Operators of rack servers for machine learning and simulation need more computing power in each chassis. They need a passive dual-slot PCIe x16 GPU accelerator card. It has no fan and no display socket: the server's fans blow air in at its far end and out through the chassis rear. It runs at full load day and night. A technician shuts the server down, uses a screwdriver and pulls the card straight up with gloved hands. No screws may show on the face or top edge. This is a premium product; performance and life come before cost.

The card is built round a bought GPU package, 55 mm square and 3.2 mm high, with a 42 x 36 mm contact face, drawing 300 W at 0.8 V. Power comes by a PCIe 12 + 4 pin cable at the far end. PCIe CEM fixes the edge connector and the two-slot bracket. The maker's data bridges plug onto three board tabs, 46 mm wide at 65 mm pitch, with tops 109.2 mm above the finger tips. Unused tabs must be protected, and freed by hand.

The maker designs electronics and runs board assembly, final assembly and test. Contract suppliers offer machining, moulding, sheet metal, casting, forging, extrusion, springs, thermal parts, die-cutting and finishing.

| Target | Limit |
|---|---|
| Yearly volume | 100,000 |
| Height from finger tips | 111.15 mm |
| In front of / behind the board | 34.8 / 2.67 mm |
| Key to bracket's outer face | 59.05 mm |
| Room for slot latch | 84.9 to 98.3 mm past key, 3.35 mm above lower edge |
| Length from bracket's outer face | 300 mm at most |
| Mass | 1.5 kg at most |
| Heat | 350 W, contact face 85 °C at most |
| Air | 15 l/s at 35 °C, 350 Pa at most |
| Load on contact face | 150 to 300 N |
| Current from slot | 5.5 A at most |
| Gaps in rear face | 6 mm at most |
| Force to free the tabs | 5 to 20 N |

---

Sizes are in mm: x from the board's bracket end, y up from the finger tips, z forward from the board's component face.

**1. What 350 W leaves to work with**
- The air warms by 350 / (0.015 × 1.15 × 1005) = 20 K, to 55 °C. That leaves 30 K up to the contact face.
- A 0.2 mm phase-change film at 8 W/mK takes 300 × 0.0002 / (8 × 0.042 × 0.036) = 5 K. Spreader and fins share the other 25 K.
- The core draws 300 / 0.8 = 375 A. Sixteen power stages carry 23.4 A each, against a 25 A continuous rating. Fourteen would carry 26.8 A.

**2. Spreading the heat along the card**
The package is 55 long, but the fins need most of the card's length. With three fin stacks, each outer one takes about 100 W.
- A solid copper plate, 80 wide and 3 thick, loses 100 × 0.044 / (400 × 0.00024) = 46 K from die edge to the middle of the next stack. That is too much.
- A 6 mm plate halves the loss but weighs 0.88 kg, about 0.6 kg more than a vapour chamber, and breaks the mass limit.

I buy a copper vapour chamber, 204 x 80 x 3, with a boss that reaches down to the package.

**3. Fins that the server can blow through**
Each of the three stacks has 50 aluminium fins, 56 long, 20.9 high and 0.3 thick, at 1.8 pitch. Together they have 150 × 2 × 56 × 20.9 mm² = 0.35 m².
- Air passes the 1.5 gaps at about 10 m/s and loses 12 × 1.95e-5 × 0.168 × 10 / 0.0015² = 175 Pa, before inlet and outlet losses.
- A 1.2 pitch would need about 540 Pa.
- Copper fins would add 0.33 kg in the plates alone and take the card to 1.53 kg.

The stacks stand 9 apart, so the 7 mm clamp springs fit between them.

**4. Pressing on the package without bending the board**
Rigid screws would make the load depend on torque and on tenths of a millimetre. Instead, four shoulder screws stop on a steel ring round the package, and each squeezes a spring.
- Spring: 1.1 wire, 7 outside, 8 active coils, squeezed from 20 to 13.5. The rate is 8.8 N/mm, so each gives 57 N and four give 230 N.
- A height error of 0.2 changes each by only 1.8 N.

The load returns through board, backplate and eight M2.5 screws into the ring. The ring is 5 thick, which gives the M3 screws 3.5 of thread below their necks.

**5. Getting regulator heat up to the chamber**
The power stages are 1 high; the chamber's underside is at z = 8.5, above the ring and the 4.2 high inductors. A pad filling that 7.5 gap would lose 16 × 0.0075 / (5 × 0.0002) = 120 K for each row of eight.

So a cast frame lies between them, with ribs reaching down to z = 2.5. Pads 2 thick, squeezed to 1.5, sit below the ribs and above the frame's plate. They lose 24 K and 14 K. The upper pair also blocks most of the air path under the chamber.

**6. Closing the duct with a shell that can be gripped**
One casting for frame and shell would trap the cooler, and silicon-rich casting alloy anodises unevenly. I split the housing at z = 9.4.
- **Frame:** die-cast A380, with a 2 mm plate and walls of 2.5.
- **Shroud:** extruded 6063 with a 1.8 face. Shallow flutes along the top edge keep gloved fingers from slipping along the card; the lower edge has the same row. The upward pull itself rests on a pinch between face and backplate. A smooth face would leave that to friction alone, so ten grooves from the extrusion die run along its upper part, 2.4 wide and 0.6 deep. They leave 1.2 of wall.

The slot latch needs a notch in the lower edge, 3.5 deep. The shroud's lower leg is therefore 4.5 thick, which leaves 1.0 behind the notch; the upper leg is 3. Four screws from behind hold the shroud, so none shows on face or top.

**7. Hiding screw heads in 2.67 mm**
A flat backplate would touch the solder tails. A 1 mm aluminium plate with 1.5 deep dimples stands clear of the board, and the dimples swallow the 1.4 high heads. The total is 2.5. A 0.25 polycarbonate film insulates it. With straight lower edges, plate and film would reach 3.35 and 2.9 into the latch's room, so both are notched like the shroud.

**8. Letting air out and keeping fingers out**
The bracket is 0.86 steel, too thin to sink an M2.5 head 1.4 deep. Its vent panel is pressed in by 0.8, so the heads end 0.15 below the outer face. The vent is 25.6 x 84.7. Sixteen coarse fins behind it, 4.5 apart, guard the duct with little drag.

**9. The bridge tabs**
A PC-ABS strip closes their bay. Two barbs with 45 degree faces catch in the board, so it should pull off without a tool. The strip sits flush and has no lip to pull by. Its back skirt therefore has two gaps between the tabs, 17 wide and 8 high, where gloved fingertips can hook 4 under the strip. The front skirt runs on and keeps the strip stiff.

**Making**
- Shroud: extrude, saw, mill, drill, tap, anodise. One section, with open screw ports and the face's grooves.
- Frame: die-cast, paint, mill seats bare for the earth path, drill, tap. Drafted, with no undercuts.
- Bracket and backplate: progressive dies; nickel on one, anodising on the other.
- Stiffener: blank, drill, tap, nickel.
- Fins: stamped and zipped, nickel-plated to take solder.
- Cover: injection-moulded with a straight pull.
- Pads and film: steel-rule die.
- Board: routed and bevelled.
- Bought: GPU, power stages, inductors, power socket, vapour chamber, die film and screws. Springs are coiled to order.

**Assembly**
1. Solder the parts to the board; lay the stiffener round the package.
2. Stick the pads to the frame and lay it on.
3. Add the backplate with its film; drive eight stiffener screws and seven frame screws.
4. Solder the fins to the chamber, put the film on its boss and lower the cooler.
5. Add the springs and tighten the shoulder screws crosswise.
6. Fit the shroud and its four screws, then the cover.
7. Fit the bracket with four screws; test under load.

**Check against the brief**
- Volume: not shown. Each made piece has a series process, but cycle times for 100,000 a year must be worked out.
- Height: 111.15, met only at nominal size. Frame, shroud and cover must be toleranced downward only, and sit 0.1 lower to allow for play in the screw holes.
- Front: 34.8 for the body, met only at nominal size. There is no margin, so the heights of frame and shroud must be toleranced inward only; the model has no tolerances yet.
- Behind: met at nominal size, 2.5 of 2.67 for the body; the backplate must lie flat within the 0.17 left. Only the bracket's flange reaches further back, as its own standard asks.
- Key to bracket: met, 59.05.
- Latch room: met at nominal size in front of the board and behind; the notch is 15.2 wide for a 13.4 zone and 3.5 deep for 3.35. Play in the screw holes can take 0.1 of that 0.15 at frame and shroud, and 0.2, more than all of it, at the backplate, so the notches must be made deeper. The film keeps another 0.5 back from it.
- Length: met, 268.6 of 300.
- Mass: met, about 1.2 of 1.5 kg.
- Contact face at 85 °C: to be tested. Five fins of each stack overhang the chamber and are fed only through their flanges.
- Air pressure: to be tested; I estimate 300 Pa in all, but the flow starts afresh at each stack, and that loss must be worked out. The power socket stands partly in the inlet.
- Contact load: to be tested. The springs give 230 N, but the upper pads carry some of it. They may take 230 - 150 = 80 N, or 0.11 MPa; if they take more, they must be softer.
- Slot current: to be tested. The core is meant to run from the cable, but the circuit is not worked out here. It must be before release; the other 50 W could draw 50 / 12 = 4.2 A of the 5.5 A.
- Rear gaps: met, 4.6 at the widest against 6.
- Hidden screws: met on face and top.
- Pulling up with gloves: to be tested. The backplate is smooth, and the flutes do not hold against an upward pull. Only the grooves along the shroud's face give the glove a hold. With a second card in the next slots, 40.64 - 38.87 = 1.8 is left for fingers, here and at the strip. If the buyer stands cards so, both need a hold on top.
- Freeing the tabs: to be tested, about 10 N. The test must also show that gloved fingertips get enough hold in the two gaps behind the strip.
- Protecting unused tabs: met only with no bridge fitted. One bridge takes the whole strip off, so it must be split into a cover for each tab.
- Full load day and night: not shown. The ageing of springs, pads, film and power stages must be worked out and tested.
- Bridges: the tabs fit, but they carry ground only. The data link is missed. The board must bring the GPU's link lanes out to contacts on the tabs, to suit the maker's bridge; this may cost board layers.
- Bracket: tongues and screw points follow the standard. A plate kept between the chassis screw and the shroud's face would be 35.4 wide and leave a slit in the chassis opening. Below its flange the plate therefore has the full two-slot width of 38.74; centred on its tongues, it stands 1.1 past the shroud's face, so the 34.8 in front holds for the body only.
- Cost: not costed.

The power stages have only 6% current margin and sit at least 38 K above the chamber, so their temperature and how evenly they share the current need testing too.

The model still lacks the link lanes and their contacts on the tabs, a separate cover for each tab, the deeper latch notches and the tolerances.

design.py (build123d, millimetres) builds the pieces and their assembly, and ends with product, the parts list, where each made piece names the folder of its shop programs. Its other words: joins: how the copies of a body hold; order: each copy with the way it comes from, and how far; stands: false if it is held, hung or bolted down; mounted: what a wall, door or bench holds; part_of: the larger machine; yearly: how many are made in a year; spec: the ratings, loads, sizes and flows of such a product; tools: tool points with their payload.

FILE: design.py
"""Passive dual-slot PCIe x16 GPU accelerator card.

Card axes: x from the bracket to the far end, y up from the finger tips, z out of the board's component side.
"""
from math import radians, tan

from build123d import *


# Envelope and board, PCIe CEM full height, two slots
LENGTH, TOP, EDGE, FACE = 266.7, 111.15, 12.75, 34.8
BOARD_T, BOARD_TOP = 1.57, 108.1
KEY_X, KEY_W, KEY_H = 57.15, 1.9, 8.4
TAB_START, TAB_END = KEY_X - 12.15, KEY_X + 72.15
HOOK_X, HOOK_NECK, HOOK_L = KEY_X + 74.9, KEY_X + 81.9, 12.7
HOOK_LOW, HOOK_HIGH, HOOK_SLOT = EDGE - 9.8, EDGE - 4.8, 8.98
BEVEL, BEVEL_ANGLE = 1.1, 20
MIDDLE = 58.4  # of the vent, the GPU and the vapour chamber

# Bay of the three bridge tabs
BAY_START, BAY_END, BAY_FLOOR = 13, 218, 101.5
BRIDGE_W, BRIDGE_PITCH, BRIDGE_TOP = 46, 65, 109.2
BRIDGE_X = [(BAY_START + BAY_END) / 2 + i * BRIDGE_PITCH for i in (-1, 0, 1)]
CATCH_Y, CATCH_DEPTH = 103.5, 0.8  # notches for the cover's barbs
COVER_WALL, COVER_PLAY, COVER_DRAFT = 1.5, 0.4, 0.5
ARM_T, ARM_TIP, ARM_W, BARB, RIB_T, RIB_H, RIB_PLAY = 1, 0.6, 3.5, 0.5, 1.2, 5.5, 0.15
GRIP_W, GRIP_X = 17, [BRIDGE_X[1] + i * BRIDGE_PITCH / 2 for i in (-1, 1)]  # gaps for fingertips behind the cover

# Bracket, PCIe CEM, two slots; its own x is the card's z, its own z points out of the chassis
BRACKET_T, BRACKET_H, BEND_R, SLOT_PITCH = 0.86, 120.02, 0.6, 20.32
NOSE = KEY_X - 59.05 + BRACKET_T  # the card's x at the bracket's inner face
FLANGE_Y = 104.86
TIP_Y = FLANGE_Y - BRACKET_H
FLANGE_L, FLANGE_FROM, FLANGE_TO, FLANGE_STEP = 11.43, -6.01, 33.36, 3.94
CHASSIS_SCREW_X, CHASSIS_SCREW_Z, CHASSIS_SCREW_D = -2.84, 5.08, 4.42
FLANGE_ROOT = CHASSIS_SCREW_X + CHASSIS_SCREW_D / 2  # the plate steps in to here beside the chassis screw
VEE_X, VEE_W, VEE_Z, VEE_ANGLE = 3.13, 3.05, 7.24, 30
EAR_ANGLE, EAR_FLAP = 45, [(1.2, 0), (4.4, 0), (3.8, 1.3), (2.6, 1.3)]
TONGUE_X, TONGUE_W, TONGUE_H, TONGUE_R, CROTCH_H = 6.37, 10.19, 7.27, 1.91, 11.8
PLATE_W = 38.74
PLATE_FROM, PLATE_TO = [TONGUE_X + (SLOT_PITCH + i * PLATE_W) / 2 for i in (-1, 1)]
KICK_L, KICK_ANGLE, KICK_R = 5.07, 5, 2
VENT_X, VENT_W, VENT_H, VENT_LUG = 17.65, 25.6, 84.7, 3.5
SUNK_W, SUNK_H, SUNK_R, SUNK = 28.2, 87.5, 2.6, 0.8
VENT_SCREW_DX, VENT_SCREW_DY, COUNTERSINK = 22.9, 82.2, 4
VENT_SCREWS = [(VENT_X + i * VENT_SCREW_DX / 2, MIDDLE + j * VENT_SCREW_DY / 2) for i in (-1, 1) for j in (-1, 1)]
SEAT, RELIEF_TOP, RELIEF_R = NOSE + SUNK, 108, 6  # frame and shroud are cut back to where the sunk panel bears

# Screws
M, M_CORE, M_CLEAR, END_THREAD, END_DRILL = 2.5, 2.05, 2.7, 5.2, 6
FLAT_HEAD_D, FLAT_HEAD_RIM, FLAT_HEAD_L = 4.7, 0.3, 6

# Shroud
SEAM, FACE_T, TOP_LEG, LOW_LEG = 9.4, 1.8, 3, 4.5
LIP_T, LIP_W, PORT_D, PORT_SLIT = 4, 7.5, 5.2, 1.1
ROOM_START, ROOM_END, ROOM_W, ROOM_STUB = 14, 226, 12, 0.2  # lips and ports are cut away beside the cooler
FLUTES, FLUTE_PITCH, FLUTE_D, FLUTE_DEPTH = 123, 2.16, 3, 0.3
FLUTE_X = [(NOSE + LENGTH) / 2 + (i - (FLUTES - 1) / 2) * FLUTE_PITCH for i in range(FLUTES)]
GROOVES, GROOVE_PITCH, GROOVE_DEPTH = 10, 4, 0.6  # along the face, as round as the flutes
GROOVE_Y = [TOP - 8 - i * GROOVE_PITCH for i in range(GROOVES)]
NOTCH_X, NOTCH_W, NOTCH_DEPTH, NOTCH_ANGLE = 148.7, 15.2, 3.5, 30  # clears the PCIe CEM keep-out for the slot's latch
SHROUD_SCREWS = [(8.5, 17.7), (7, 103.2), (260, 17.7), (260, 103.2)]
LIP_THREAD, LIP_DRILL = 5.5, 7  # the lower holes run on into the leg

# Frame
PLATE_UNDER, PLATE_TOP, ROOF_UNDER, WALL, BOSS_D = 5, 7, 7.4, 2.5, 6.4
RIM_W, LAND_W = 7.3, 7.8  # at the corner screws, toward the shroud and toward the board
NOTCH_RIM = 1.5  # between the notch and the vapour chamber
DRAFT_OUT, DRAFT_IN, CAST_R, STOCK = 1.5, 3, 0.8, 0.3
FRAME_SCREWS = [(x, y) for x in (52, 200) for y in (20.8, MIDDLE, 93.6)] + [(250, 66)]
SKIM_Y = BOARD_TOP + 0.3

# Backplate
BACK_T, DIMPLE_H, DIMPLE_D, FILM_T = 1, 1.5, 5.5, 0.25
BACK = -BOARD_T - DIMPLE_H - BACK_T

# GPU, regulators and power socket
GPU_X, GPU_W, GPU_H, DIE_L, DIE_W, DIE_FILM_T = 126, 55, 3.2, 42, 36, 0.2
RING_OUT, RING_IN, RING_T, RING_R, RING_LINE = 72, 58, 5, 3, 32.5
RING_SCREWS = [(GPU_X + i * a, MIDDLE + j * b) for a, b in ((RING_LINE, 22), (22, RING_LINE)) for i in (-1, 1) for j in (-1, 1)]
SPRING_SCREWS = [(GPU_X + i * RING_LINE, MIDDLE + j * RING_LINE) for i in (-1, 1) for j in (-1, 1)]
PHASES, PHASE_PITCH, COIL_DX, STAGE_DX = 8, 9, 50, 60  # a row on each side
PHASE_Y = [MIDDLE + (i - (PHASES - 1) / 2) * PHASE_PITCH for i in range(PHASES)]
STAGE_SIZE, COIL_SIZE = (6, 5, 1), (10, 7, 4.2)
PAD_W, PAD_L, PAD_T, PAD_GAP = 5, 70, 2, 1.5  # squeezed by a quarter
SOCKET_Y, SOCKET_L, SOCKET_W, SOCKET_H = 84, 18, 20.8, 10  # PCIe 12 + 4 pin power header
POWER_PINS = [(-x, (i - 2.5) * 3) for x in (13, 16) for i in range(6)]  # 12 V in the row by the sense contacts, then ground
SENSE_PINS = [(-9.5, (i - 1.5) * 2) for i in range(4)]
POWER_HOLE, SENSE_HOLE = 1, 0.7

# Cooler
CHAMBER_START, CHAMBER_END, CHAMBER_W, CHAMBER_T = 16, 220, 80, 3
CHAMBER_UNDER = PLATE_TOP + PAD_GAP
FIN_FOOT, FIN_TIP = CHAMBER_UNDER + CHAMBER_T, 32.4
FINS, FIN_T, FIN_PITCH, FIN_L = 50, 0.3, 1.8, 56
OUTLET_FINS, OUTLET_T, OUTLET_PITCH, OUTLET_START, OUTLET_END, OUTLET_FOOT = 16, 0.5, 5, 0.3, 30, 7.5
SHOULDER_D, SHOULDER_L, SHOULDER_M, SHOULDER_THREAD, SHOULDER_CLEAR, NECK_D, NECK_L = 4, 20, 3, 7, 3.5, 2.2, 1.5
SPRING_D, SPRING_WIRE, SPRING_COILS, SPRING_FREE = 7, 1.1, 8, 20  # about 60 N each
SPRING_L = RING_T + SHOULDER_L - FIN_FOOT

LOW = (Align.CENTER, Align.CENTER, Align.MIN)
HIGH = (Align.CENTER, Align.CENTER, Align.MAX)


def box(x0, x1, y0, y1):
    return [(x0, y0), (x1, y0), (x1, y1), (x0, y1)]


def outline(points, r=0):
    """A face from corners (x, y) or (x, y, radius); r rounds those that name no radius."""
    with BuildSketch() as sketch:
        Polygon(*[p[:2] for p in points], align=None)
        for x, y, radius, *_ in [(*p, r) for p in points]:
            if radius:
                fillet(sketch.vertices().sort_by_distance((x, y, 0))[0], radius)
    face = sketch.face()
    return face if face.normal_at().Z > 0 else -face


def shroud_section():
    """The extrusion, in the card's y and z."""
    low, high, inner = EDGE + LOW_LEG, TOP - TOP_LEG, FACE - FACE_T
    with BuildSketch() as section:
        add(outline([(EDGE, SEAM), (EDGE + LIP_W, SEAM), (EDGE + LIP_W, SEAM + LIP_T, 0.5), (low, SEAM + LIP_T, 0.5),
                     (low, inner), (high, inner), (high, SEAM + LIP_T, 0.5), (high - LIP_W, SEAM + LIP_T, 0.5),
                     (high - LIP_W, SEAM), (TOP, SEAM), (TOP, FACE), (EDGE, FACE)]))
        for z, y in VENT_SCREWS[2:]:  # screw ports, open toward the duct
            with Locations((y, z)):
                Circle(PORT_D / 2)
                Rectangle(PORT_D, inner - z, align=(Align.CENTER, Align.MIN))
                Circle(M_CORE / 2, mode=Mode.SUBTRACT)
                Rectangle(PORT_D, PORT_SLIT, rotation=0 if y < MIDDLE else 180, align=(Align.MIN, Align.CENTER), mode=Mode.SUBTRACT)
        with Locations(*[(y, FACE + FLUTE_D / 2 - GROOVE_DEPTH) for y in GROOVE_Y]):  # a hold for the upward pull
            Circle(FLUTE_D / 2, mode=Mode.SUBTRACT)
    return section.face()


def make_shroud():
    with BuildPart() as shroud:
        with BuildSketch(Plane.YZ.offset(NOSE)):
            add(shroud_section())
        extrude(amount=LENGTH - NOSE)
        with BuildSketch(Plane.XY.offset(FACE - FACE_T - ROOM_STUB)):  # room for the cooler and the bracket's sunk panel
            with Locations(*[((ROOM_START + ROOM_END) / 2, y) for y in (EDGE + LOW_LEG + ROOM_W / 2, TOP - TOP_LEG - ROOM_W / 2)]):
                SlotOverall(ROOM_END - ROOM_START, ROOM_W)
            add(outline(box(SEAT - 3 * RELIEF_R, SEAT, 0, RELIEF_TOP), RELIEF_R))
        extrude(amount=-FACE, mode=Mode.SUBTRACT)
        with BuildSketch():
            rise, flank = FLUTE_D / 2 - FLUTE_DEPTH, NOTCH_DEPTH * tan(radians(NOTCH_ANGLE))
            with Locations(*[(x, TOP + rise) for x in FLUTE_X], *[(x, EDGE - rise) for x in FLUTE_X]):
                Circle(FLUTE_D / 2)
            with Locations((NOTCH_X, EDGE)):
                Trapezoid(NOTCH_W + 2 * flank, NOTCH_DEPTH, 90 - NOTCH_ANGLE, align=(Align.CENTER, Align.MIN))
        extrude(amount=FACE, mode=Mode.SUBTRACT)
        with Locations(*[(x, y, SEAM) for x, y in SHROUD_SCREWS]):
            Cylinder(M / 2, LIP_THREAD, align=LOW, mode=Mode.SUBTRACT)
            Cylinder(M_CORE / 2, LIP_DRILL, align=LOW, mode=Mode.SUBTRACT)
        with Locations(*[Plane.YZ.offset(SEAT).location * Pos(y, z) for z, y in VENT_SCREWS[2:]]):
            Cylinder(M / 2, END_THREAD, align=LOW, mode=Mode.SUBTRACT)
    return shroud.part


def pocket(points, z, depth, r=2):
    """A cored pocket from its mouth at z: drafted, with a rounded floor."""
    with BuildPart() as core:
        with BuildSketch(Plane.XY.offset(z)):
            add(outline(points, r))
        extrude(amount=depth, taper=DRAFT_IN)
        fillet(core.edges().group_by(Axis.Z)[-1 if depth > 0 else 0], CAST_R)
    return core.part


def round_notch(y, wall=0):
    """Corners that lead a lower edge, at height y, round the latch's notch and a wall behind it."""
    slope, top = tan(radians(NOTCH_ANGLE)), EDGE + NOTCH_DEPTH + wall
    half = NOTCH_W / 2 + wall * slope
    foot = half + (top - y) * slope
    return [(NOTCH_X - foot, y), (NOTCH_X - half, top), (NOTCH_X + half, top), (NOTCH_X + foot, y)]


def duct_floor():
    """The sunk side of the frame; the rims widen at the corner screws."""
    low, high, wide, ends = EDGE + WALL, BAY_FLOOR - WALL, EDGE + RIM_W, 6
    return pocket([(-ends, wide), (BAY_START, wide), (BAY_START, low), *round_notch(low, NOTCH_RIM),
                   (LENGTH - 12, low), (LENGTH - 12, wide), (LENGTH + ends, wide),
                   (LENGTH + ends, high), (BAY_START - 4, high), (BAY_START - 4, 2 * MIDDLE - wide), (-ends, 2 * MIDDLE - wide)],
                  SEAM, PLATE_TOP - SEAM, 1.1)


def make_frame_casting():
    low, high, wide, roof = EDGE + WALL, BAY_FLOOR - WALL, EDGE + LAND_W, TOP - COVER_WALL
    bay_start, bay_end = BAY_START - 0.1, BAY_END + 0.1
    with BuildPart() as frame:
        with BuildSketch(Plane.XY.offset(SEAM)):
            add(outline([(NOSE, EDGE), *[(*p, CAST_R) for p in round_notch(EDGE)], (LENGTH, EDGE),
                         (LENGTH, TOP), (bay_end, TOP), (bay_end, roof), (bay_start, roof), (bay_start, TOP), (NOSE, TOP)]))
        extrude(amount=BACK - SEAM, taper=DRAFT_OUT)
        with BuildSketch(Plane.XY.offset(BACK)):  # the end blocks reach over the board and the backplate
            add(outline(box(-5, LENGTH + 5, 0, SKIM_Y + 0.4)))
        extrude(amount=-STOCK - BACK, taper=DRAFT_IN, mode=Mode.SUBTRACT)
        add(duct_floor(), mode=Mode.SUBTRACT)
        add(pocket(box(bay_start - 0.7, bay_end + 0.7, BAY_FLOOR, TOP + 5), BACK, ROOF_UNDER - BACK, 1.5), mode=Mode.SUBTRACT)
        add(pocket(box(bay_end + 3, LENGTH - 11, BAY_FLOOR, BOARD_TOP), -STOCK, ROOF_UNDER + STOCK), mode=Mode.SUBTRACT)
        add(pocket([(WALL, wide), (BAY_START, wide), (BAY_START, low), *round_notch(low, WALL),
                    (LENGTH - 12, low), (LENGTH - 12, wide), (LENGTH - WALL, wide),
                    (LENGTH - WALL, high), (BAY_START - 4, high), (BAY_START - 4, 2 * MIDDLE - wide), (WALL, 2 * MIDDLE - wide)],
                   -STOCK, PLATE_UNDER + STOCK, 1.15), mode=Mode.SUBTRACT)
        with BuildSketch(Plane.XY.offset(PLATE_UNDER)):
            with Locations(FRAME_SCREWS):
                Circle(BOSS_D / 2 - 0.2)
        extrude(amount=-PLATE_UNDER - STOCK, taper=DRAFT_OUT + 0.5)
        with BuildSketch(Plane.XY.offset(PLATE_UNDER)):  # ribs down to the power stages
            with Locations(*[(GPU_X + side * STAGE_DX, MIDDLE) for side in (-1, 1)]):
                RectangleRounded(PAD_W, PAD_L, 1.5)
        extrude(amount=STAGE_SIZE[2] + PAD_GAP - PLATE_UNDER, taper=DRAFT_IN)
        ceiling = frame.faces().sort_by_distance((GPU_X, MIDDLE, PLATE_UNDER))[0]
        fillet([edge for wire in ceiling.inner_wires() for edge in wire.edges()], CAST_R)
        with BuildSketch(Plane.XY.offset(PLATE_TOP)):  # windows for the GPU's stiffener and the power socket
            with Locations((GPU_X, MIDDLE)):
                RectangleRounded(RING_OUT + 1, RING_OUT + 1, RING_R)
            with Locations((LENGTH, SOCKET_Y)):
                RectangleRounded(2 * SOCKET_L + 2, SOCKET_W + 1, 1.5)
        extrude(amount=-PLATE_TOP - STOCK, taper=-DRAFT_IN, mode=Mode.SUBTRACT)
    return frame.part


def make_frame():
    with BuildPart() as frame:
        add(make_frame_casting())
        with BuildSketch():  # the board's seat
            add(outline(box(-5, LENGTH + 5, 0, SKIM_Y)))
        extrude(amount=BACK, mode=Mode.SUBTRACT)
        with BuildSketch():  # the bracket's seat
            add(outline(box(SEAT - 3 * RELIEF_R, SEAT, 0, RELIEF_TOP), RELIEF_R))
        extrude(amount=SEAM, mode=Mode.SUBTRACT)
        with Locations(FRAME_SCREWS):
            Cylinder(M / 2, SEAM, align=LOW, mode=Mode.SUBTRACT)
        with Locations(SHROUD_SCREWS):
            Cylinder(M_CLEAR / 2, SEAM, align=LOW, mode=Mode.SUBTRACT)
        with Locations(*[Plane.YZ.offset(SEAT).location * Pos(y, z) for z, y in VENT_SCREWS[:2]]):
            Cylinder(M / 2, END_THREAD, align=LOW, mode=Mode.SUBTRACT)
            Cylinder(M_CORE / 2, END_DRILL, align=LOW, mode=Mode.SUBTRACT)
    return frame.part


def bracket_edge(top):
    """The plate's outline, from the height top on one side round the tongues to the other."""
    a, b, c, d = [TONGUE_X + i * SLOT_PITCH + j * TONGUE_W / 2 for i in (0, 1) for j in (-1, 1)]
    left, right, root, step = PLATE_FROM, PLATE_TO, TIP_Y + TONGUE_H, FLANGE_Y - FLANGE_STEP
    return [(FLANGE_ROOT, top, 0), (FLANGE_ROOT, step + FLANGE_ROOT - left, 0.6), (left, step, 0.6),
            (left, root + a - left, 1), (a, root, 1), (a, TIP_Y, TONGUE_R), (b, TIP_Y, TONGUE_R), (b, root, 1),
            ((b + c) / 2, TIP_Y + CROTCH_H, 0.6), (c, root, 1), (c, TIP_Y, TONGUE_R), (d, TIP_Y, TONGUE_R), (d, root, 1),
            (right, root + right - d, 1), (right, step, 0.6), (FLANGE_TO, step + right - FLANGE_TO, 0.6), (FLANGE_TO, top, 0)]


def flange_edge(root):
    """The flange's outline in x and z, from the depth root; its vees are where the ears turn down."""
    tip, slot = BRACKET_T + FLANGE_L, BRACKET_T + CHASSIS_SCREW_Z
    flare, r = (FLANGE_L - VEE_Z) * tan(radians(VEE_ANGLE)), CHASSIS_SCREW_D / 2
    vees = [(VEE_X + i * SLOT_PITCH + side * (VEE_W / 2 + wide), z) for i in (1, 0)
            for side, wide, z in ((1, flare, tip), (1, 0, BRACKET_T + VEE_Z), (-1, 0, BRACKET_T + VEE_Z), (-1, flare, tip))]
    return [(FLANGE_TO, root), (FLANGE_TO, tip, 1), *vees, (FLANGE_FROM, tip, 1.5), (FLANGE_FROM, slot + r, 0.6),
            (FLANGE_ROOT, slot + r, r), (FLANGE_ROOT, root)]


def vent_face():
    with BuildSketch() as vent:
        with Locations((VENT_X, MIDDLE)):
            Rectangle(VENT_W, VENT_H)
        with Locations(VENT_SCREWS):
            Circle(VENT_LUG, mode=Mode.SUBTRACT)
        fillet(vent.vertices(), 0.6)
    return vent.face()


def make_ear():
    with BuildPart() as ear:
        hinge = Axis((0, 0, BEND_R), (1, 0, 0))
        with BuildSketch(Plane.XZ):
            add(outline(box(EAR_FLAP[0][0], EAR_FLAP[1][0], -BRACKET_T, 0)))
        revolve(axis=hinge, revolution_arc=EAR_ANGLE)
        extrude(outline(EAR_FLAP).rotate(hinge, EAR_ANGLE), -BRACKET_T)
    return ear.part


def make_bracket():
    t, kick = BRACKET_T, radians(KICK_ANGLE)
    with BuildPart() as bracket:
        with BuildSketch(Plane.YZ.offset(FLANGE_FROM)):  # side view: kicked tongues, plate and bend
            knee, drop = TIP_Y + KICK_L, KICK_L * tan(kick)
            add(outline([(TIP_Y, -drop), (knee, 0, KICK_R), (FLANGE_Y + t, 0, BEND_R + t), (FLANGE_Y + t, t + BEND_R + 0.1),
                         (FLANGE_Y, t + BEND_R + 0.1), (FLANGE_Y, t, BEND_R), (knee, t, KICK_R + t), (TIP_Y, t - drop)]))
        extrude(amount=PLATE_TO - FLANGE_FROM)
        extrude(outline(bracket_edge(TOP)), FLANGE_L, both=True, mode=Mode.INTERSECT)
        with BuildSketch(Plane.XZ.offset(-FLANGE_Y)):
            add(outline(flange_edge(t + BEND_R + 0.1)))
            with Locations((CHASSIS_SCREW_X + SLOT_PITCH, t + CHASSIS_SCREW_Z)):
                Circle(CHASSIS_SCREW_D / 2, mode=Mode.SUBTRACT)
        extrude(amount=-t)
        ear = Pos(VEE_W / 2, 0, 0) * Rot(90, 0, 0) * Rot(0, 0, 90 - VEE_ANGLE) * make_ear()
        with Locations(*[(VEE_X + i * SLOT_PITCH, FLANGE_Y, t + VEE_Z) for i in (0, 1)]):
            add([ear, ear.mirror(Plane.YZ)])
        for z, mode in ((0, Mode.ADD), (t, Mode.SUBTRACT)):  # the sunk panel
            with BuildSketch(Plane.XY.offset(z)):
                with Locations((VENT_X, MIDDLE)):
                    RectangleRounded(SUNK_W + 2 * SUNK, SUNK_H + 2 * SUNK, SUNK_R + SUNK)
            extrude(amount=-SUNK, taper=45, mode=mode)
        extrude(vent_face(), t + SUNK, both=True, mode=Mode.SUBTRACT)
        with Locations(*[(x, y, t - SUNK) for x, y in VENT_SCREWS]):
            CounterSinkHole(M_CLEAR / 2, COUNTERSINK / 2, counter_sink_angle=90)
    return bracket.part

def board_edge():
    """PCIe CEM x16 tab with its key and retention hook below, three bridge tabs above."""
    key, c, slot = KEY_W / 2, 0.5, (HOOK_X - TAB_END) / 2
    tabs = [p for x in reversed(BRIDGE_X) for p in ((x + BRIDGE_W / 2, BAY_FLOOR, 1), (x + BRIDGE_W / 2, BRIDGE_TOP),
                                                    (x - BRIDGE_W / 2, BRIDGE_TOP), (x - BRIDGE_W / 2, BAY_FLOOR, 1))]
    catches = [[(x, BOARD_TOP), (x, CATCH_Y), (x + way * CATCH_DEPTH, CATCH_Y, 0.5), (x + way * CATCH_DEPTH, BAY_FLOOR, 0.5)]
               for x, way in ((BAY_END, 1), (BAY_START, -1))]
    return [(0, EDGE), (TAB_START, EDGE, 1), (TAB_START, c), (TAB_START + c, 0), (KEY_X - key - c, 0), (KEY_X - key, c),
            (KEY_X - key, KEY_H, key - 0.01), (KEY_X + key, KEY_H, key - 0.01), (KEY_X + key, c), (KEY_X + key + c, 0),
            (TAB_END - c, 0), (TAB_END, c), (TAB_END, HOOK_SLOT, slot - 0.01), (HOOK_X, HOOK_SLOT, slot - 0.01),
            (HOOK_X, HOOK_LOW + c), (HOOK_X + c, HOOK_LOW), (HOOK_X + HOOK_L - 1.4, HOOK_LOW),
            (HOOK_X + HOOK_L, HOOK_LOW + 1.4 * tan(radians(60))), (HOOK_X + HOOK_L, HOOK_HIGH), (HOOK_NECK, HOOK_HIGH, 1.75),
            (HOOK_NECK, EDGE, 1.75), (LENGTH, EDGE), (LENGTH, BOARD_TOP), *catches[0], *tabs, *reversed(catches[1]), (0, BOARD_TOP)]

def make_board():
    with BuildPart() as board:
        with BuildSketch():
            add(outline(board_edge()))
            for d, points in ((M_CLEAR, RING_SCREWS + FRAME_SCREWS + SHROUD_SCREWS), (SHOULDER_CLEAR, SPRING_SCREWS),
                              (POWER_HOLE, [(LENGTH + x, SOCKET_Y + y) for x, y in POWER_PINS]),
                              (SENSE_HOLE, [(LENGTH + x, SOCKET_Y + y) for x, y in SENSE_PINS])):
                with Locations(points):
                    Circle(d / 2, mode=Mode.SUBTRACT)
        extrude(amount=BOARD_T)
        with BuildSketch(Plane.YZ):  # bevels on all finger tabs
            rise = BEVEL * tan(radians(BEVEL_ANGLE))
            for y, run in ((0, BEVEL), (BRIDGE_TOP, -BEVEL)):
                for z, up in ((0, rise), (BOARD_T, -rise)):
                    add(outline([(y, z), (y + run, z), (y, z + up)]))
        extrude(amount=LENGTH, mode=Mode.SUBTRACT)
    return board.part


BACK_TOP, BACK_BAY_START, BACK_BAY_END = BOARD_TOP + 0.2, BAY_START - CATCH_DEPTH, BAY_END + CATCH_DEPTH
BACK_EDGE = [(x, y, 1) for x, y in ((0, EDGE), *round_notch(EDGE), (LENGTH, EDGE),
                                    (LENGTH, BACK_TOP), (BACK_BAY_END, BACK_TOP), (BACK_BAY_END, BAY_FLOOR),
                                    (BACK_BAY_START, BAY_FLOOR), (BACK_BAY_START, BACK_TOP), (0, BACK_TOP))]
DIMPLES = RING_SCREWS + FRAME_SCREWS + SHROUD_SCREWS


def make_backplate():
    with BuildPart() as plate:
        extrude(outline(BACK_EDGE), BACK_T)
        for z, mode in ((BACK_T, Mode.ADD), (0, Mode.SUBTRACT)):  # dimples stand it off the board and sink the screw heads
            with Locations(*[(x, y, z) for x, y in DIMPLES]):
                Cone(DIMPLE_D / 2 + DIMPLE_H, DIMPLE_D / 2, DIMPLE_H, align=LOW, mode=mode)
        with Locations(DIMPLES):
            Hole(M_CLEAR / 2)
    return plate.part


FILM_EDGE = [(x, y, 1.5) for x, y in ((15, 13.2), *round_notch(13.2, 0.5), (253, 13.2), (253, 24), (264, 24), (264, 97), (253, 97), (253, 101.2), (15, 101.2))]
FILM_HOLES, FILM_HOLE = RING_SCREWS + FRAME_SCREWS, 9


def make_insulator():
    with BuildPart() as film:
        with BuildSketch():
            add(outline(FILM_EDGE))
            with Locations(FILM_HOLES):
                Circle(FILM_HOLE / 2, mode=Mode.SUBTRACT)
        extrude(amount=FILM_T)
    return film.part


def make_stiffener():
    with BuildPart() as ring:
        with BuildSketch():
            with Locations((GPU_X, MIDDLE)):
                RectangleRounded(RING_OUT, RING_OUT, RING_R)
                RectangleRounded(RING_IN, RING_IN, RING_R, mode=Mode.SUBTRACT)
            for d, points in ((M, RING_SCREWS), (SHOULDER_M, SPRING_SCREWS)):
                with Locations(points):
                    Circle(d / 2, mode=Mode.SUBTRACT)
        extrude(amount=RING_T)
    return ring.part


FIN_H = FIN_TIP - FIN_FOOT
FIN_EDGE = box(0, FIN_L, 0, FIN_H)
FIN_FLANGES = [(0, FIN_L, 0), (0, FIN_L, FIN_H)]
OUTLET_STEP, OUTLET_DROP = CHAMBER_START - 1, FIN_FOOT - OUTLET_FOOT
OUTLET_EDGE = [(OUTLET_START, -OUTLET_DROP), (OUTLET_STEP, -OUTLET_DROP), (OUTLET_STEP, 0), (OUTLET_END, 0), (OUTLET_END, FIN_H), (OUTLET_START, FIN_H)]
OUTLET_FLANGES = [(CHAMBER_START, OUTLET_END, 0), (OUTLET_START, OUTLET_END, FIN_H)]


def zipper(edge, flanges, t, pitch, count):
    """Plates stacked along z, each with flanges that reach the next."""
    with BuildPart() as stack:
        with BuildSketch(*[Plane.XY.offset(i * pitch) for i in range(count)]):
            add(outline(edge))
        extrude(amount=t)
        with BuildSketch():
            for x0, x1, y in flanges:
                add(outline(box(x0, x1, y, y - t if y else t)))
        extrude(amount=(count - 1) * pitch)
    return stack.part


def make_fin_stack():
    return zipper(FIN_EDGE, FIN_FLANGES, FIN_T, FIN_PITCH, FINS)


def make_outlet_fins():
    return zipper(OUTLET_EDGE, OUTLET_FLANGES, OUTLET_T, OUTLET_PITCH, OUTLET_FINS)


COVER_START, COVER_END, COVER_UNDER, COVER_BACK = BAY_START + COVER_PLAY, BAY_END - COVER_PLAY, TOP - COVER_WALL, BACK + 0.2
BARB_TIP, ARM_Z = CATCH_Y - BARB - 0.4, -0.2 - ARM_W


def make_bridge_cover():
    under, reach = Plane.XZ.offset(-COVER_UNDER), COVER_PLAY + BARB
    with BuildPart() as cover:
        with BuildSketch(under):
            add(outline(box(COVER_START, COVER_END, COVER_BACK, SEAM - 0.1)))
        extrude(amount=-COVER_WALL)
        ends = [COVER_START + 2.5, *[x + side * GRIP_W / 2 for x in GRIP_X for side in (-1, 1)], COVER_END - 2.5]
        with BuildSketch(under):  # skirts before and behind the bridge tabs; the back one leaves gaps for fingertips
            add(outline(box(ends[0], ends[-1], 0.3, 1.4)))
            for x0, x1 in zip(ends[::2], ends[1::2]):
                add(outline(box(x0, x1, COVER_BACK, COVER_BACK + COVER_WALL)))
        extrude(amount=COVER_UNDER - BAY_FLOOR - 0.3, taper=COVER_DRAFT)
        with BuildSketch(under):  # ribs centre it on the middle tab
            for way in (-1, 1):
                x = BRIDGE_X[1] + way * (BRIDGE_W / 2 + RIB_PLAY)
                add(outline(box(x, x + way * RIB_T, COVER_BACK + 0.5, 0.9)))
        extrude(amount=RIB_H, taper=COVER_DRAFT)
        with BuildSketch(Plane.XY.offset(ARM_Z)):  # snap arms; their barbs, 45 degrees both ways, catch in the board's notches
            for x, way in ((COVER_START, -1), (COVER_END, 1)):
                add(outline([(x + way * dx, *rest) for dx, *rest in (
                    (0, TOP), (0, BARB_TIP + 0.2 + reach), (reach, BARB_TIP + 0.2), (reach, BARB_TIP), (0, BARB_TIP - reach),
                    (-ARM_TIP, BARB_TIP - reach), (-ARM_T, COVER_UNDER, ARM_T / 2), (-2 * ARM_T, COVER_UNDER), (-2 * ARM_T, TOP))]))
        extrude(amount=ARM_W)
    return cover.part


def make_thermal_pad():
    with BuildPart() as pad:
        with BuildSketch():
            RectangleRounded(PAD_W, PAD_L, 0.5)
        extrude(amount=PAD_T)
    return pad.part


def make_spring():
    with BuildPart() as spring:
        Cylinder(SPRING_D / 2, SPRING_L, align=LOW)
        Hole(SPRING_D / 2 - SPRING_WIRE)
    return spring.part


def make_block(size):
    with BuildPart() as block:
        Box(*size, align=LOW)
    return block.part


def make_gpu():
    with BuildPart() as gpu:
        Box(GPU_W, GPU_W, GPU_H - 0.3, align=LOW)
        with Locations((0, 0, GPU_H - 1)):  # a metal rim round the die and its memory stacks
            Box(GPU_W - 8, GPU_W - 8, 1, align=LOW, mode=Mode.SUBTRACT)
            Box(DIE_L, DIE_W, 1, align=LOW)
    return gpu.part


def make_vapour_chamber():
    with BuildPart() as chamber:
        with BuildSketch(Plane.XY.offset(CHAMBER_UNDER)):
            add(outline(box(CHAMBER_START, CHAMBER_END, MIDDLE - CHAMBER_W / 2, MIDDLE + CHAMBER_W / 2), 3))
            with Locations(SPRING_SCREWS):
                Circle(SHOULDER_D / 2 + 0.15, mode=Mode.SUBTRACT)
        extrude(amount=CHAMBER_T)
        with BuildSketch(Plane.XY.offset(CHAMBER_UNDER)):  # the contact boss
            with Locations((GPU_X, MIDDLE)):
                RectangleRounded(DIE_L + 8, DIE_W + 8, 5)
        extrude(amount=GPU_H + DIE_FILM_T - CHAMBER_UNDER, taper=30)
    return chamber.part


def make_power_socket():
    with BuildPart() as socket:
        Box(SOCKET_L, SOCKET_W, SOCKET_H, align=(Align.MAX, Align.CENTER, Align.MIN))
        with BuildSketch(Plane.YZ):
            with Locations((0, SOCKET_H - 3.5)), GridLocations(3, 3, 6, 2):
                Rectangle(2.55, 2.55)
                Rectangle(0.64, 0.64, mode=Mode.SUBTRACT)
            with Locations((0, 1.7)):
                Rectangle(9.4, 2.2)
                with GridLocations(2, 0, 4, 1):
                    Rectangle(0.4, 0.4, mode=Mode.SUBTRACT)
        extrude(amount=-7, mode=Mode.SUBTRACT)
        with BuildSketch(Plane.XZ):  # the ramp that the plug's latch catches
            add(outline([(-1, SOCKET_H), (-4, SOCKET_H + 1.4), (-4, SOCKET_H)]))
        extrude(amount=1.7, both=True)
        for w, pins in ((0.64, POWER_PINS), (0.4, SENSE_PINS)):
            with Locations(pins):
                Box(w, w, BOARD_T + 0.6, align=HIGH)
    return socket.part


def make_button_screw(length):
    """ISO 7380 M2.5."""
    with BuildPart() as screw:
        Cylinder(2.35, 1.4, align=LOW)
        fillet(screw.edges().group_by(Axis.Z)[-1], 1.2)
        Cylinder(M / 2, length, align=HIGH)
        with BuildSketch(Plane.XY.offset(1.4)):
            RegularPolygon(0.75, 6, major_radius=False)
        extrude(amount=-1, mode=Mode.SUBTRACT)
    return screw.part


def make_bracket_screw():
    """ISO 14581 M2.5, six-lobe."""
    with BuildPart() as screw:
        Cylinder(FLAT_HEAD_D / 2, FLAT_HEAD_RIM, align=HIGH)
        with Locations((0, 0, -FLAT_HEAD_RIM)):
            Cone(M / 2, FLAT_HEAD_D / 2, (FLAT_HEAD_D - M) / 2, align=HIGH)
        Cylinder(M / 2, FLAT_HEAD_L, align=HIGH)
        with BuildSketch():
            Circle(1.2)
            with PolarLocations(1.3, 6):
                Circle(0.45, mode=Mode.SUBTRACT)
        extrude(amount=-1, mode=Mode.SUBTRACT)
    return screw.part


def make_shoulder_screw():
    with BuildPart() as screw:
        Cylinder(NECK_D / 2, NECK_L, align=HIGH)
        with Locations((0, 0, -NECK_L)):
            Cylinder(SHOULDER_M / 2, SHOULDER_THREAD - NECK_L, align=HIGH)
        Cylinder(SHOULDER_D / 2, SHOULDER_L, align=LOW)
        with Locations((0, 0, SHOULDER_L)):
            Cylinder(SPRING_D / 2, 3, align=LOW)
        with BuildSketch(Plane.XY.offset(SHOULDER_L + 3)):
            RegularPolygon(1, 6, major_radius=False)
        extrude(amount=-1.5, mode=Mode.SUBTRACT)
    return screw.part


if __name__ == "__main__":
    card = Pos(0, 0, -TIP_Y) * Rot(90, 0, 0)
    on_bracket = card * Plane((NOSE, 0, 0), (0, 0, 1), (-1, 0, 0)).location
    head_top = BRACKET_T - SUNK + (FLAT_HEAD_D - COUNTERSINK) / 2 + FLAT_HEAD_RIM
    from_behind = Pos(0, 0, BACK + DIMPLE_H) * Rot(180, 0, 0)
    fins_top = MIDDLE - CHAMBER_W / 2 + (FINS - 1) * FIN_PITCH + FIN_T
    outlet_top = MIDDLE + ((OUTLET_FINS - 1) * OUTLET_PITCH + OUTLET_T) / 2
    pads = (STAGE_SIZE[2] + PAD_GAP - PAD_T, PLATE_TOP)  # stages to frame, frame to chamber
    stage, coil, pad, fins, spring = make_block(STAGE_SIZE), make_block(COIL_SIZE), make_thermal_pad(), make_fin_stack(), make_spring()
    ring_screw, frame_screw, shroud_screw = make_button_screw(6), make_button_screw(8), make_button_screw(16)
    bracket_screw, shoulder_screw = make_bracket_screw(), make_shoulder_screw()
    assembly = Compound(children=[
        card * Pos(0, 0, -BOARD_T) * make_board(),  # Board-1
        card * Pos(GPU_X, MIDDLE) * make_gpu(),  # GPU-1
        *[card * Pos(GPU_X + side * STAGE_DX, y) * stage for side in (-1, 1) for y in PHASE_Y],  # Power stage
        *[card * Pos(GPU_X + side * COIL_DX, y) * coil for side in (-1, 1) for y in PHASE_Y],  # Inductor
        card * Pos(LENGTH, SOCKET_Y) * make_power_socket(),  # Power socket-1
        card * make_stiffener(),  # Stiffener-1
        card * make_frame(),  # Frame-1
        *[card * Pos(GPU_X + side * STAGE_DX, MIDDLE, z) * pad for z in pads for side in (-1, 1)],  # Thermal pad
        card * Pos(0, 0, BACK) * make_backplate(),  # Backplate-1
        card * Pos(0, 0, BACK + BACK_T) * make_insulator(),  # Insulator-1
        *[card * Pos(p) * from_behind * ring_screw for p in RING_SCREWS],  # Stiffener screw
        *[card * Pos(p) * from_behind * frame_screw for p in FRAME_SCREWS],  # Frame screw
        card * Pos(GPU_X, MIDDLE, GPU_H) * make_block((DIE_L, DIE_W, DIE_FILM_T)),  # Die film-1
        card * make_vapour_chamber(),  # Vapour chamber-1
        *[card * Pos(GPU_X + 2 * i * RING_LINE - FIN_L / 2, fins_top, FIN_FOOT) * Rot(90, 0, 0) * fins for i in (-1, 0, 1)],  # Fin stack
        card * Pos(0, outlet_top, FIN_FOOT) * Rot(90, 0, 0) * make_outlet_fins(),  # Outlet fins-1
        *[card * Pos(x, y, FIN_FOOT) * spring for x, y in SPRING_SCREWS],  # Spring
        *[card * Pos(x, y, RING_T) * shoulder_screw for x, y in SPRING_SCREWS],  # Shoulder screw
        card * make_shroud(),  # Shroud-1
        *[card * Pos(p) * from_behind * shroud_screw for p in SHROUD_SCREWS],  # Shroud screw
        card * make_bridge_cover(),  # Bridge cover-1
        on_bracket * make_bracket(),  # Bracket-1
        *[on_bracket * Pos(x, y, head_top) * bracket_screw for x, y in VENT_SCREWS],  # Bracket screw
    ])


def copies(name, count, first=1):
    return [f"{name}-{i}" for i in range(first, first + count)]


def put(names, way, travel=40):
    return {"put": names, "from": way, "travel": travel}


FRONT, BEHIND, OUTSIDE, ABOVE = [0, -1, 0], [0, 1, 0], [-1, 0, 0], [0, 0, 1]
SOLDERED = ["GPU-1", "Power socket-1", *copies("Power stage", 2 * PHASES), *copies("Inductor", 2 * PHASES)]
STACKS = [*copies("Fin stack", 3), "Outlet fins-1"]

product = {
    "name": "Passive dual-slot PCIe x16 GPU accelerator card",
    "yearly": 100000,
    "pieces": {
        "Shroud": {"folder": "shroud", "material": "aluminium 6063-T6", "finish": "#d9c49a anodised aluminium"},
        "Frame": {"folder": "frame", "material": "aluminium A380", "finish": "#3c3c40 paint"},
        "Bracket": {"folder": "bracket", "material": "steel DC01", "finish": "nickel"},
        "Board": {"folder": "board", "material": "FR4", "finish": "black"},  # a low-loss grade; the bridge tabs carry ground only
        "Backplate": {"folder": "backplate", "material": "aluminium 5052-H32", "finish": "black anodised aluminium"},
        "Insulator": {"folder": "insulator", "material": "PC V0", "finish": "black plastic"},
        "Stiffener": {"folder": "stiffener", "material": "mild steel S235", "finish": "nickel"},
        "Fin stack": {"folder": "fin_stack", "material": "aluminium 1050-H14", "finish": "nickel"},
        "Outlet fins": {"folder": "outlet_fins", "material": "aluminium 1050-H14", "finish": "nickel"},
        "Bridge cover": {"folder": "bridge_cover", "material": "PC-ABS V0", "finish": "#303033 plastic"},
        "Thermal pad": {"folder": "thermal_pad", "material": "silicone", "finish": "grey rubber"},  # soft, ceramic-filled, 5 W/mK
        "Spring": {"folder": "spring", "material": "spring steel", "finish": "steel"},
        "GPU": {"bought": "GPU package 55 x 55 BGA with 80 GB HBM, 0.8 V 300 W", "material": "silicon", "finish": "steel", "grams": 35},
        "Power stage": {"bought": "power stage 5 x 6 QFN, 12 V in, 60 A peak, 25 A continuous, 2 W loss", "finish": "black plastic", "grams": 0.1},
        "Inductor": {"bought": "power inductor 100 nH 60 A, 10 x 7 x 4.2", "material": "ferrite", "finish": "dark grey", "grams": 1.4},
        "Power socket": {"bought": "PCIe 12 + 4 pin power header, right angle, 12 V 50 A", "material": "PA6-GF30 V0", "finish": "black plastic", "grams": 5},
        "Die film": {"bought": "phase-change thermal pad 42 x 36 x 0.2, 8 W/mK", "finish": "grey", "grams": 0.8},
        "Vapour chamber": {"bought": "vapour chamber 204 x 80 x 3 with boss, copper and water, for 400 W", "material": "copper", "finish": "copper", "grams": 290},
        "Shoulder screw": {"bought": "shoulder screw 4 x 20, M3, 12.9, with locking patch", "material": "alloy steel 12.9", "finish": "blackened steel", "grams": 3,
                           "threads": [{"male": True, "d": SHOULDER_M, "pitch": 0.5, "from": [0, 0, -NECK_L], "to": [0, 0, -SHOULDER_THREAD]}]},
        "Bracket screw": {"bought": "countersunk six-lobe screw ISO 14581 M2.5 x 6, with locking patch", "material": "steel", "finish": "nickel", "grams": 0.3,
                          "threads": [{"male": True, "d": M, "pitch": 0.45, "from": [0, 0, -1.4], "to": [0, 0, -FLAT_HEAD_L]}]},
        "Stiffener screw": {"bought": "ISO7380 M2.5x6 with locking patch"},
        "Frame screw": {"bought": "ISO7380 M2.5x8 with locking patch"},
        "Shroud screw": {"bought": "ISO7380 M2.5x16 with locking patch"},
    },
    "joins": [
        *[[part, "Board-1", "solder"] for part in SOLDERED],
        *[[stack, "Vapour chamber-1", "solder"] for stack in STACKS],
        *[[pad, "Frame-1", "glue"] for pad in copies("Thermal pad", 4)],
        ["Die film-1", "Vapour chamber-1", "glue"],
        ["Insulator-1", "Backplate-1", "glue"],
        ["Bridge cover-1", "Board-1", "snap"],
    ],
    "order": [
        {"put": ["Board-1"]},
        put(SOLDERED, FRONT),
        put(["Stiffener-1"], FRONT),
        {"group": "frame", "steps": [{"put": ["Frame-1"]}, put(copies("Thermal pad", 2), BEHIND), put(copies("Thermal pad", 2, 3), FRONT)]},
        put(["@frame"], FRONT),
        {"group": "back", "steps": [{"put": ["Backplate-1"]}, put(["Insulator-1"], FRONT)]},
        put(["@back"], BEHIND),
        put(copies("Stiffener screw", len(RING_SCREWS)) + copies("Frame screw", len(FRAME_SCREWS)), BEHIND),
        {"group": "cooler", "steps": [{"put": ["Vapour chamber-1"]}, put(STACKS, FRONT), put(["Die film-1"], BEHIND)]},
        put(["@cooler"], FRONT),
        put(copies("Spring", 4), FRONT),
        put(copies("Shoulder screw", 4), FRONT),
        put(["Shroud-1"], FRONT),
        put(copies("Shroud screw", 4), BEHIND),
        put(["Bridge cover-1"], ABOVE),
        put(["Bracket-1"], OUTSIDE),
        put(copies("Bracket screw", 4), OUTSIDE),
    ],
    "stands": False,
    "mounted": ["Bracket-1"],  # the slot and its latch hold the board as well
    "part_of": "rack server",
    "spec": {
        "size": [280, 42, 126.3], "grams": 1200, "volts": 12, "watts": 350,
        "mates": [["Board-1", "PCIe card"], ["Bracket-1", "PCIe bracket"], ["Power socket-1", "PCIe 12 + 4 pin power"]],  # the bracket is two slots wide
        "swap": {"pull": ABOVE, "grip": "Shroud-1", "tools": True},
        "air": {"in": [1, 0, 0], "watts": 350, "rise": 20, "inlet": 35, "m_s": 3},
    },
}
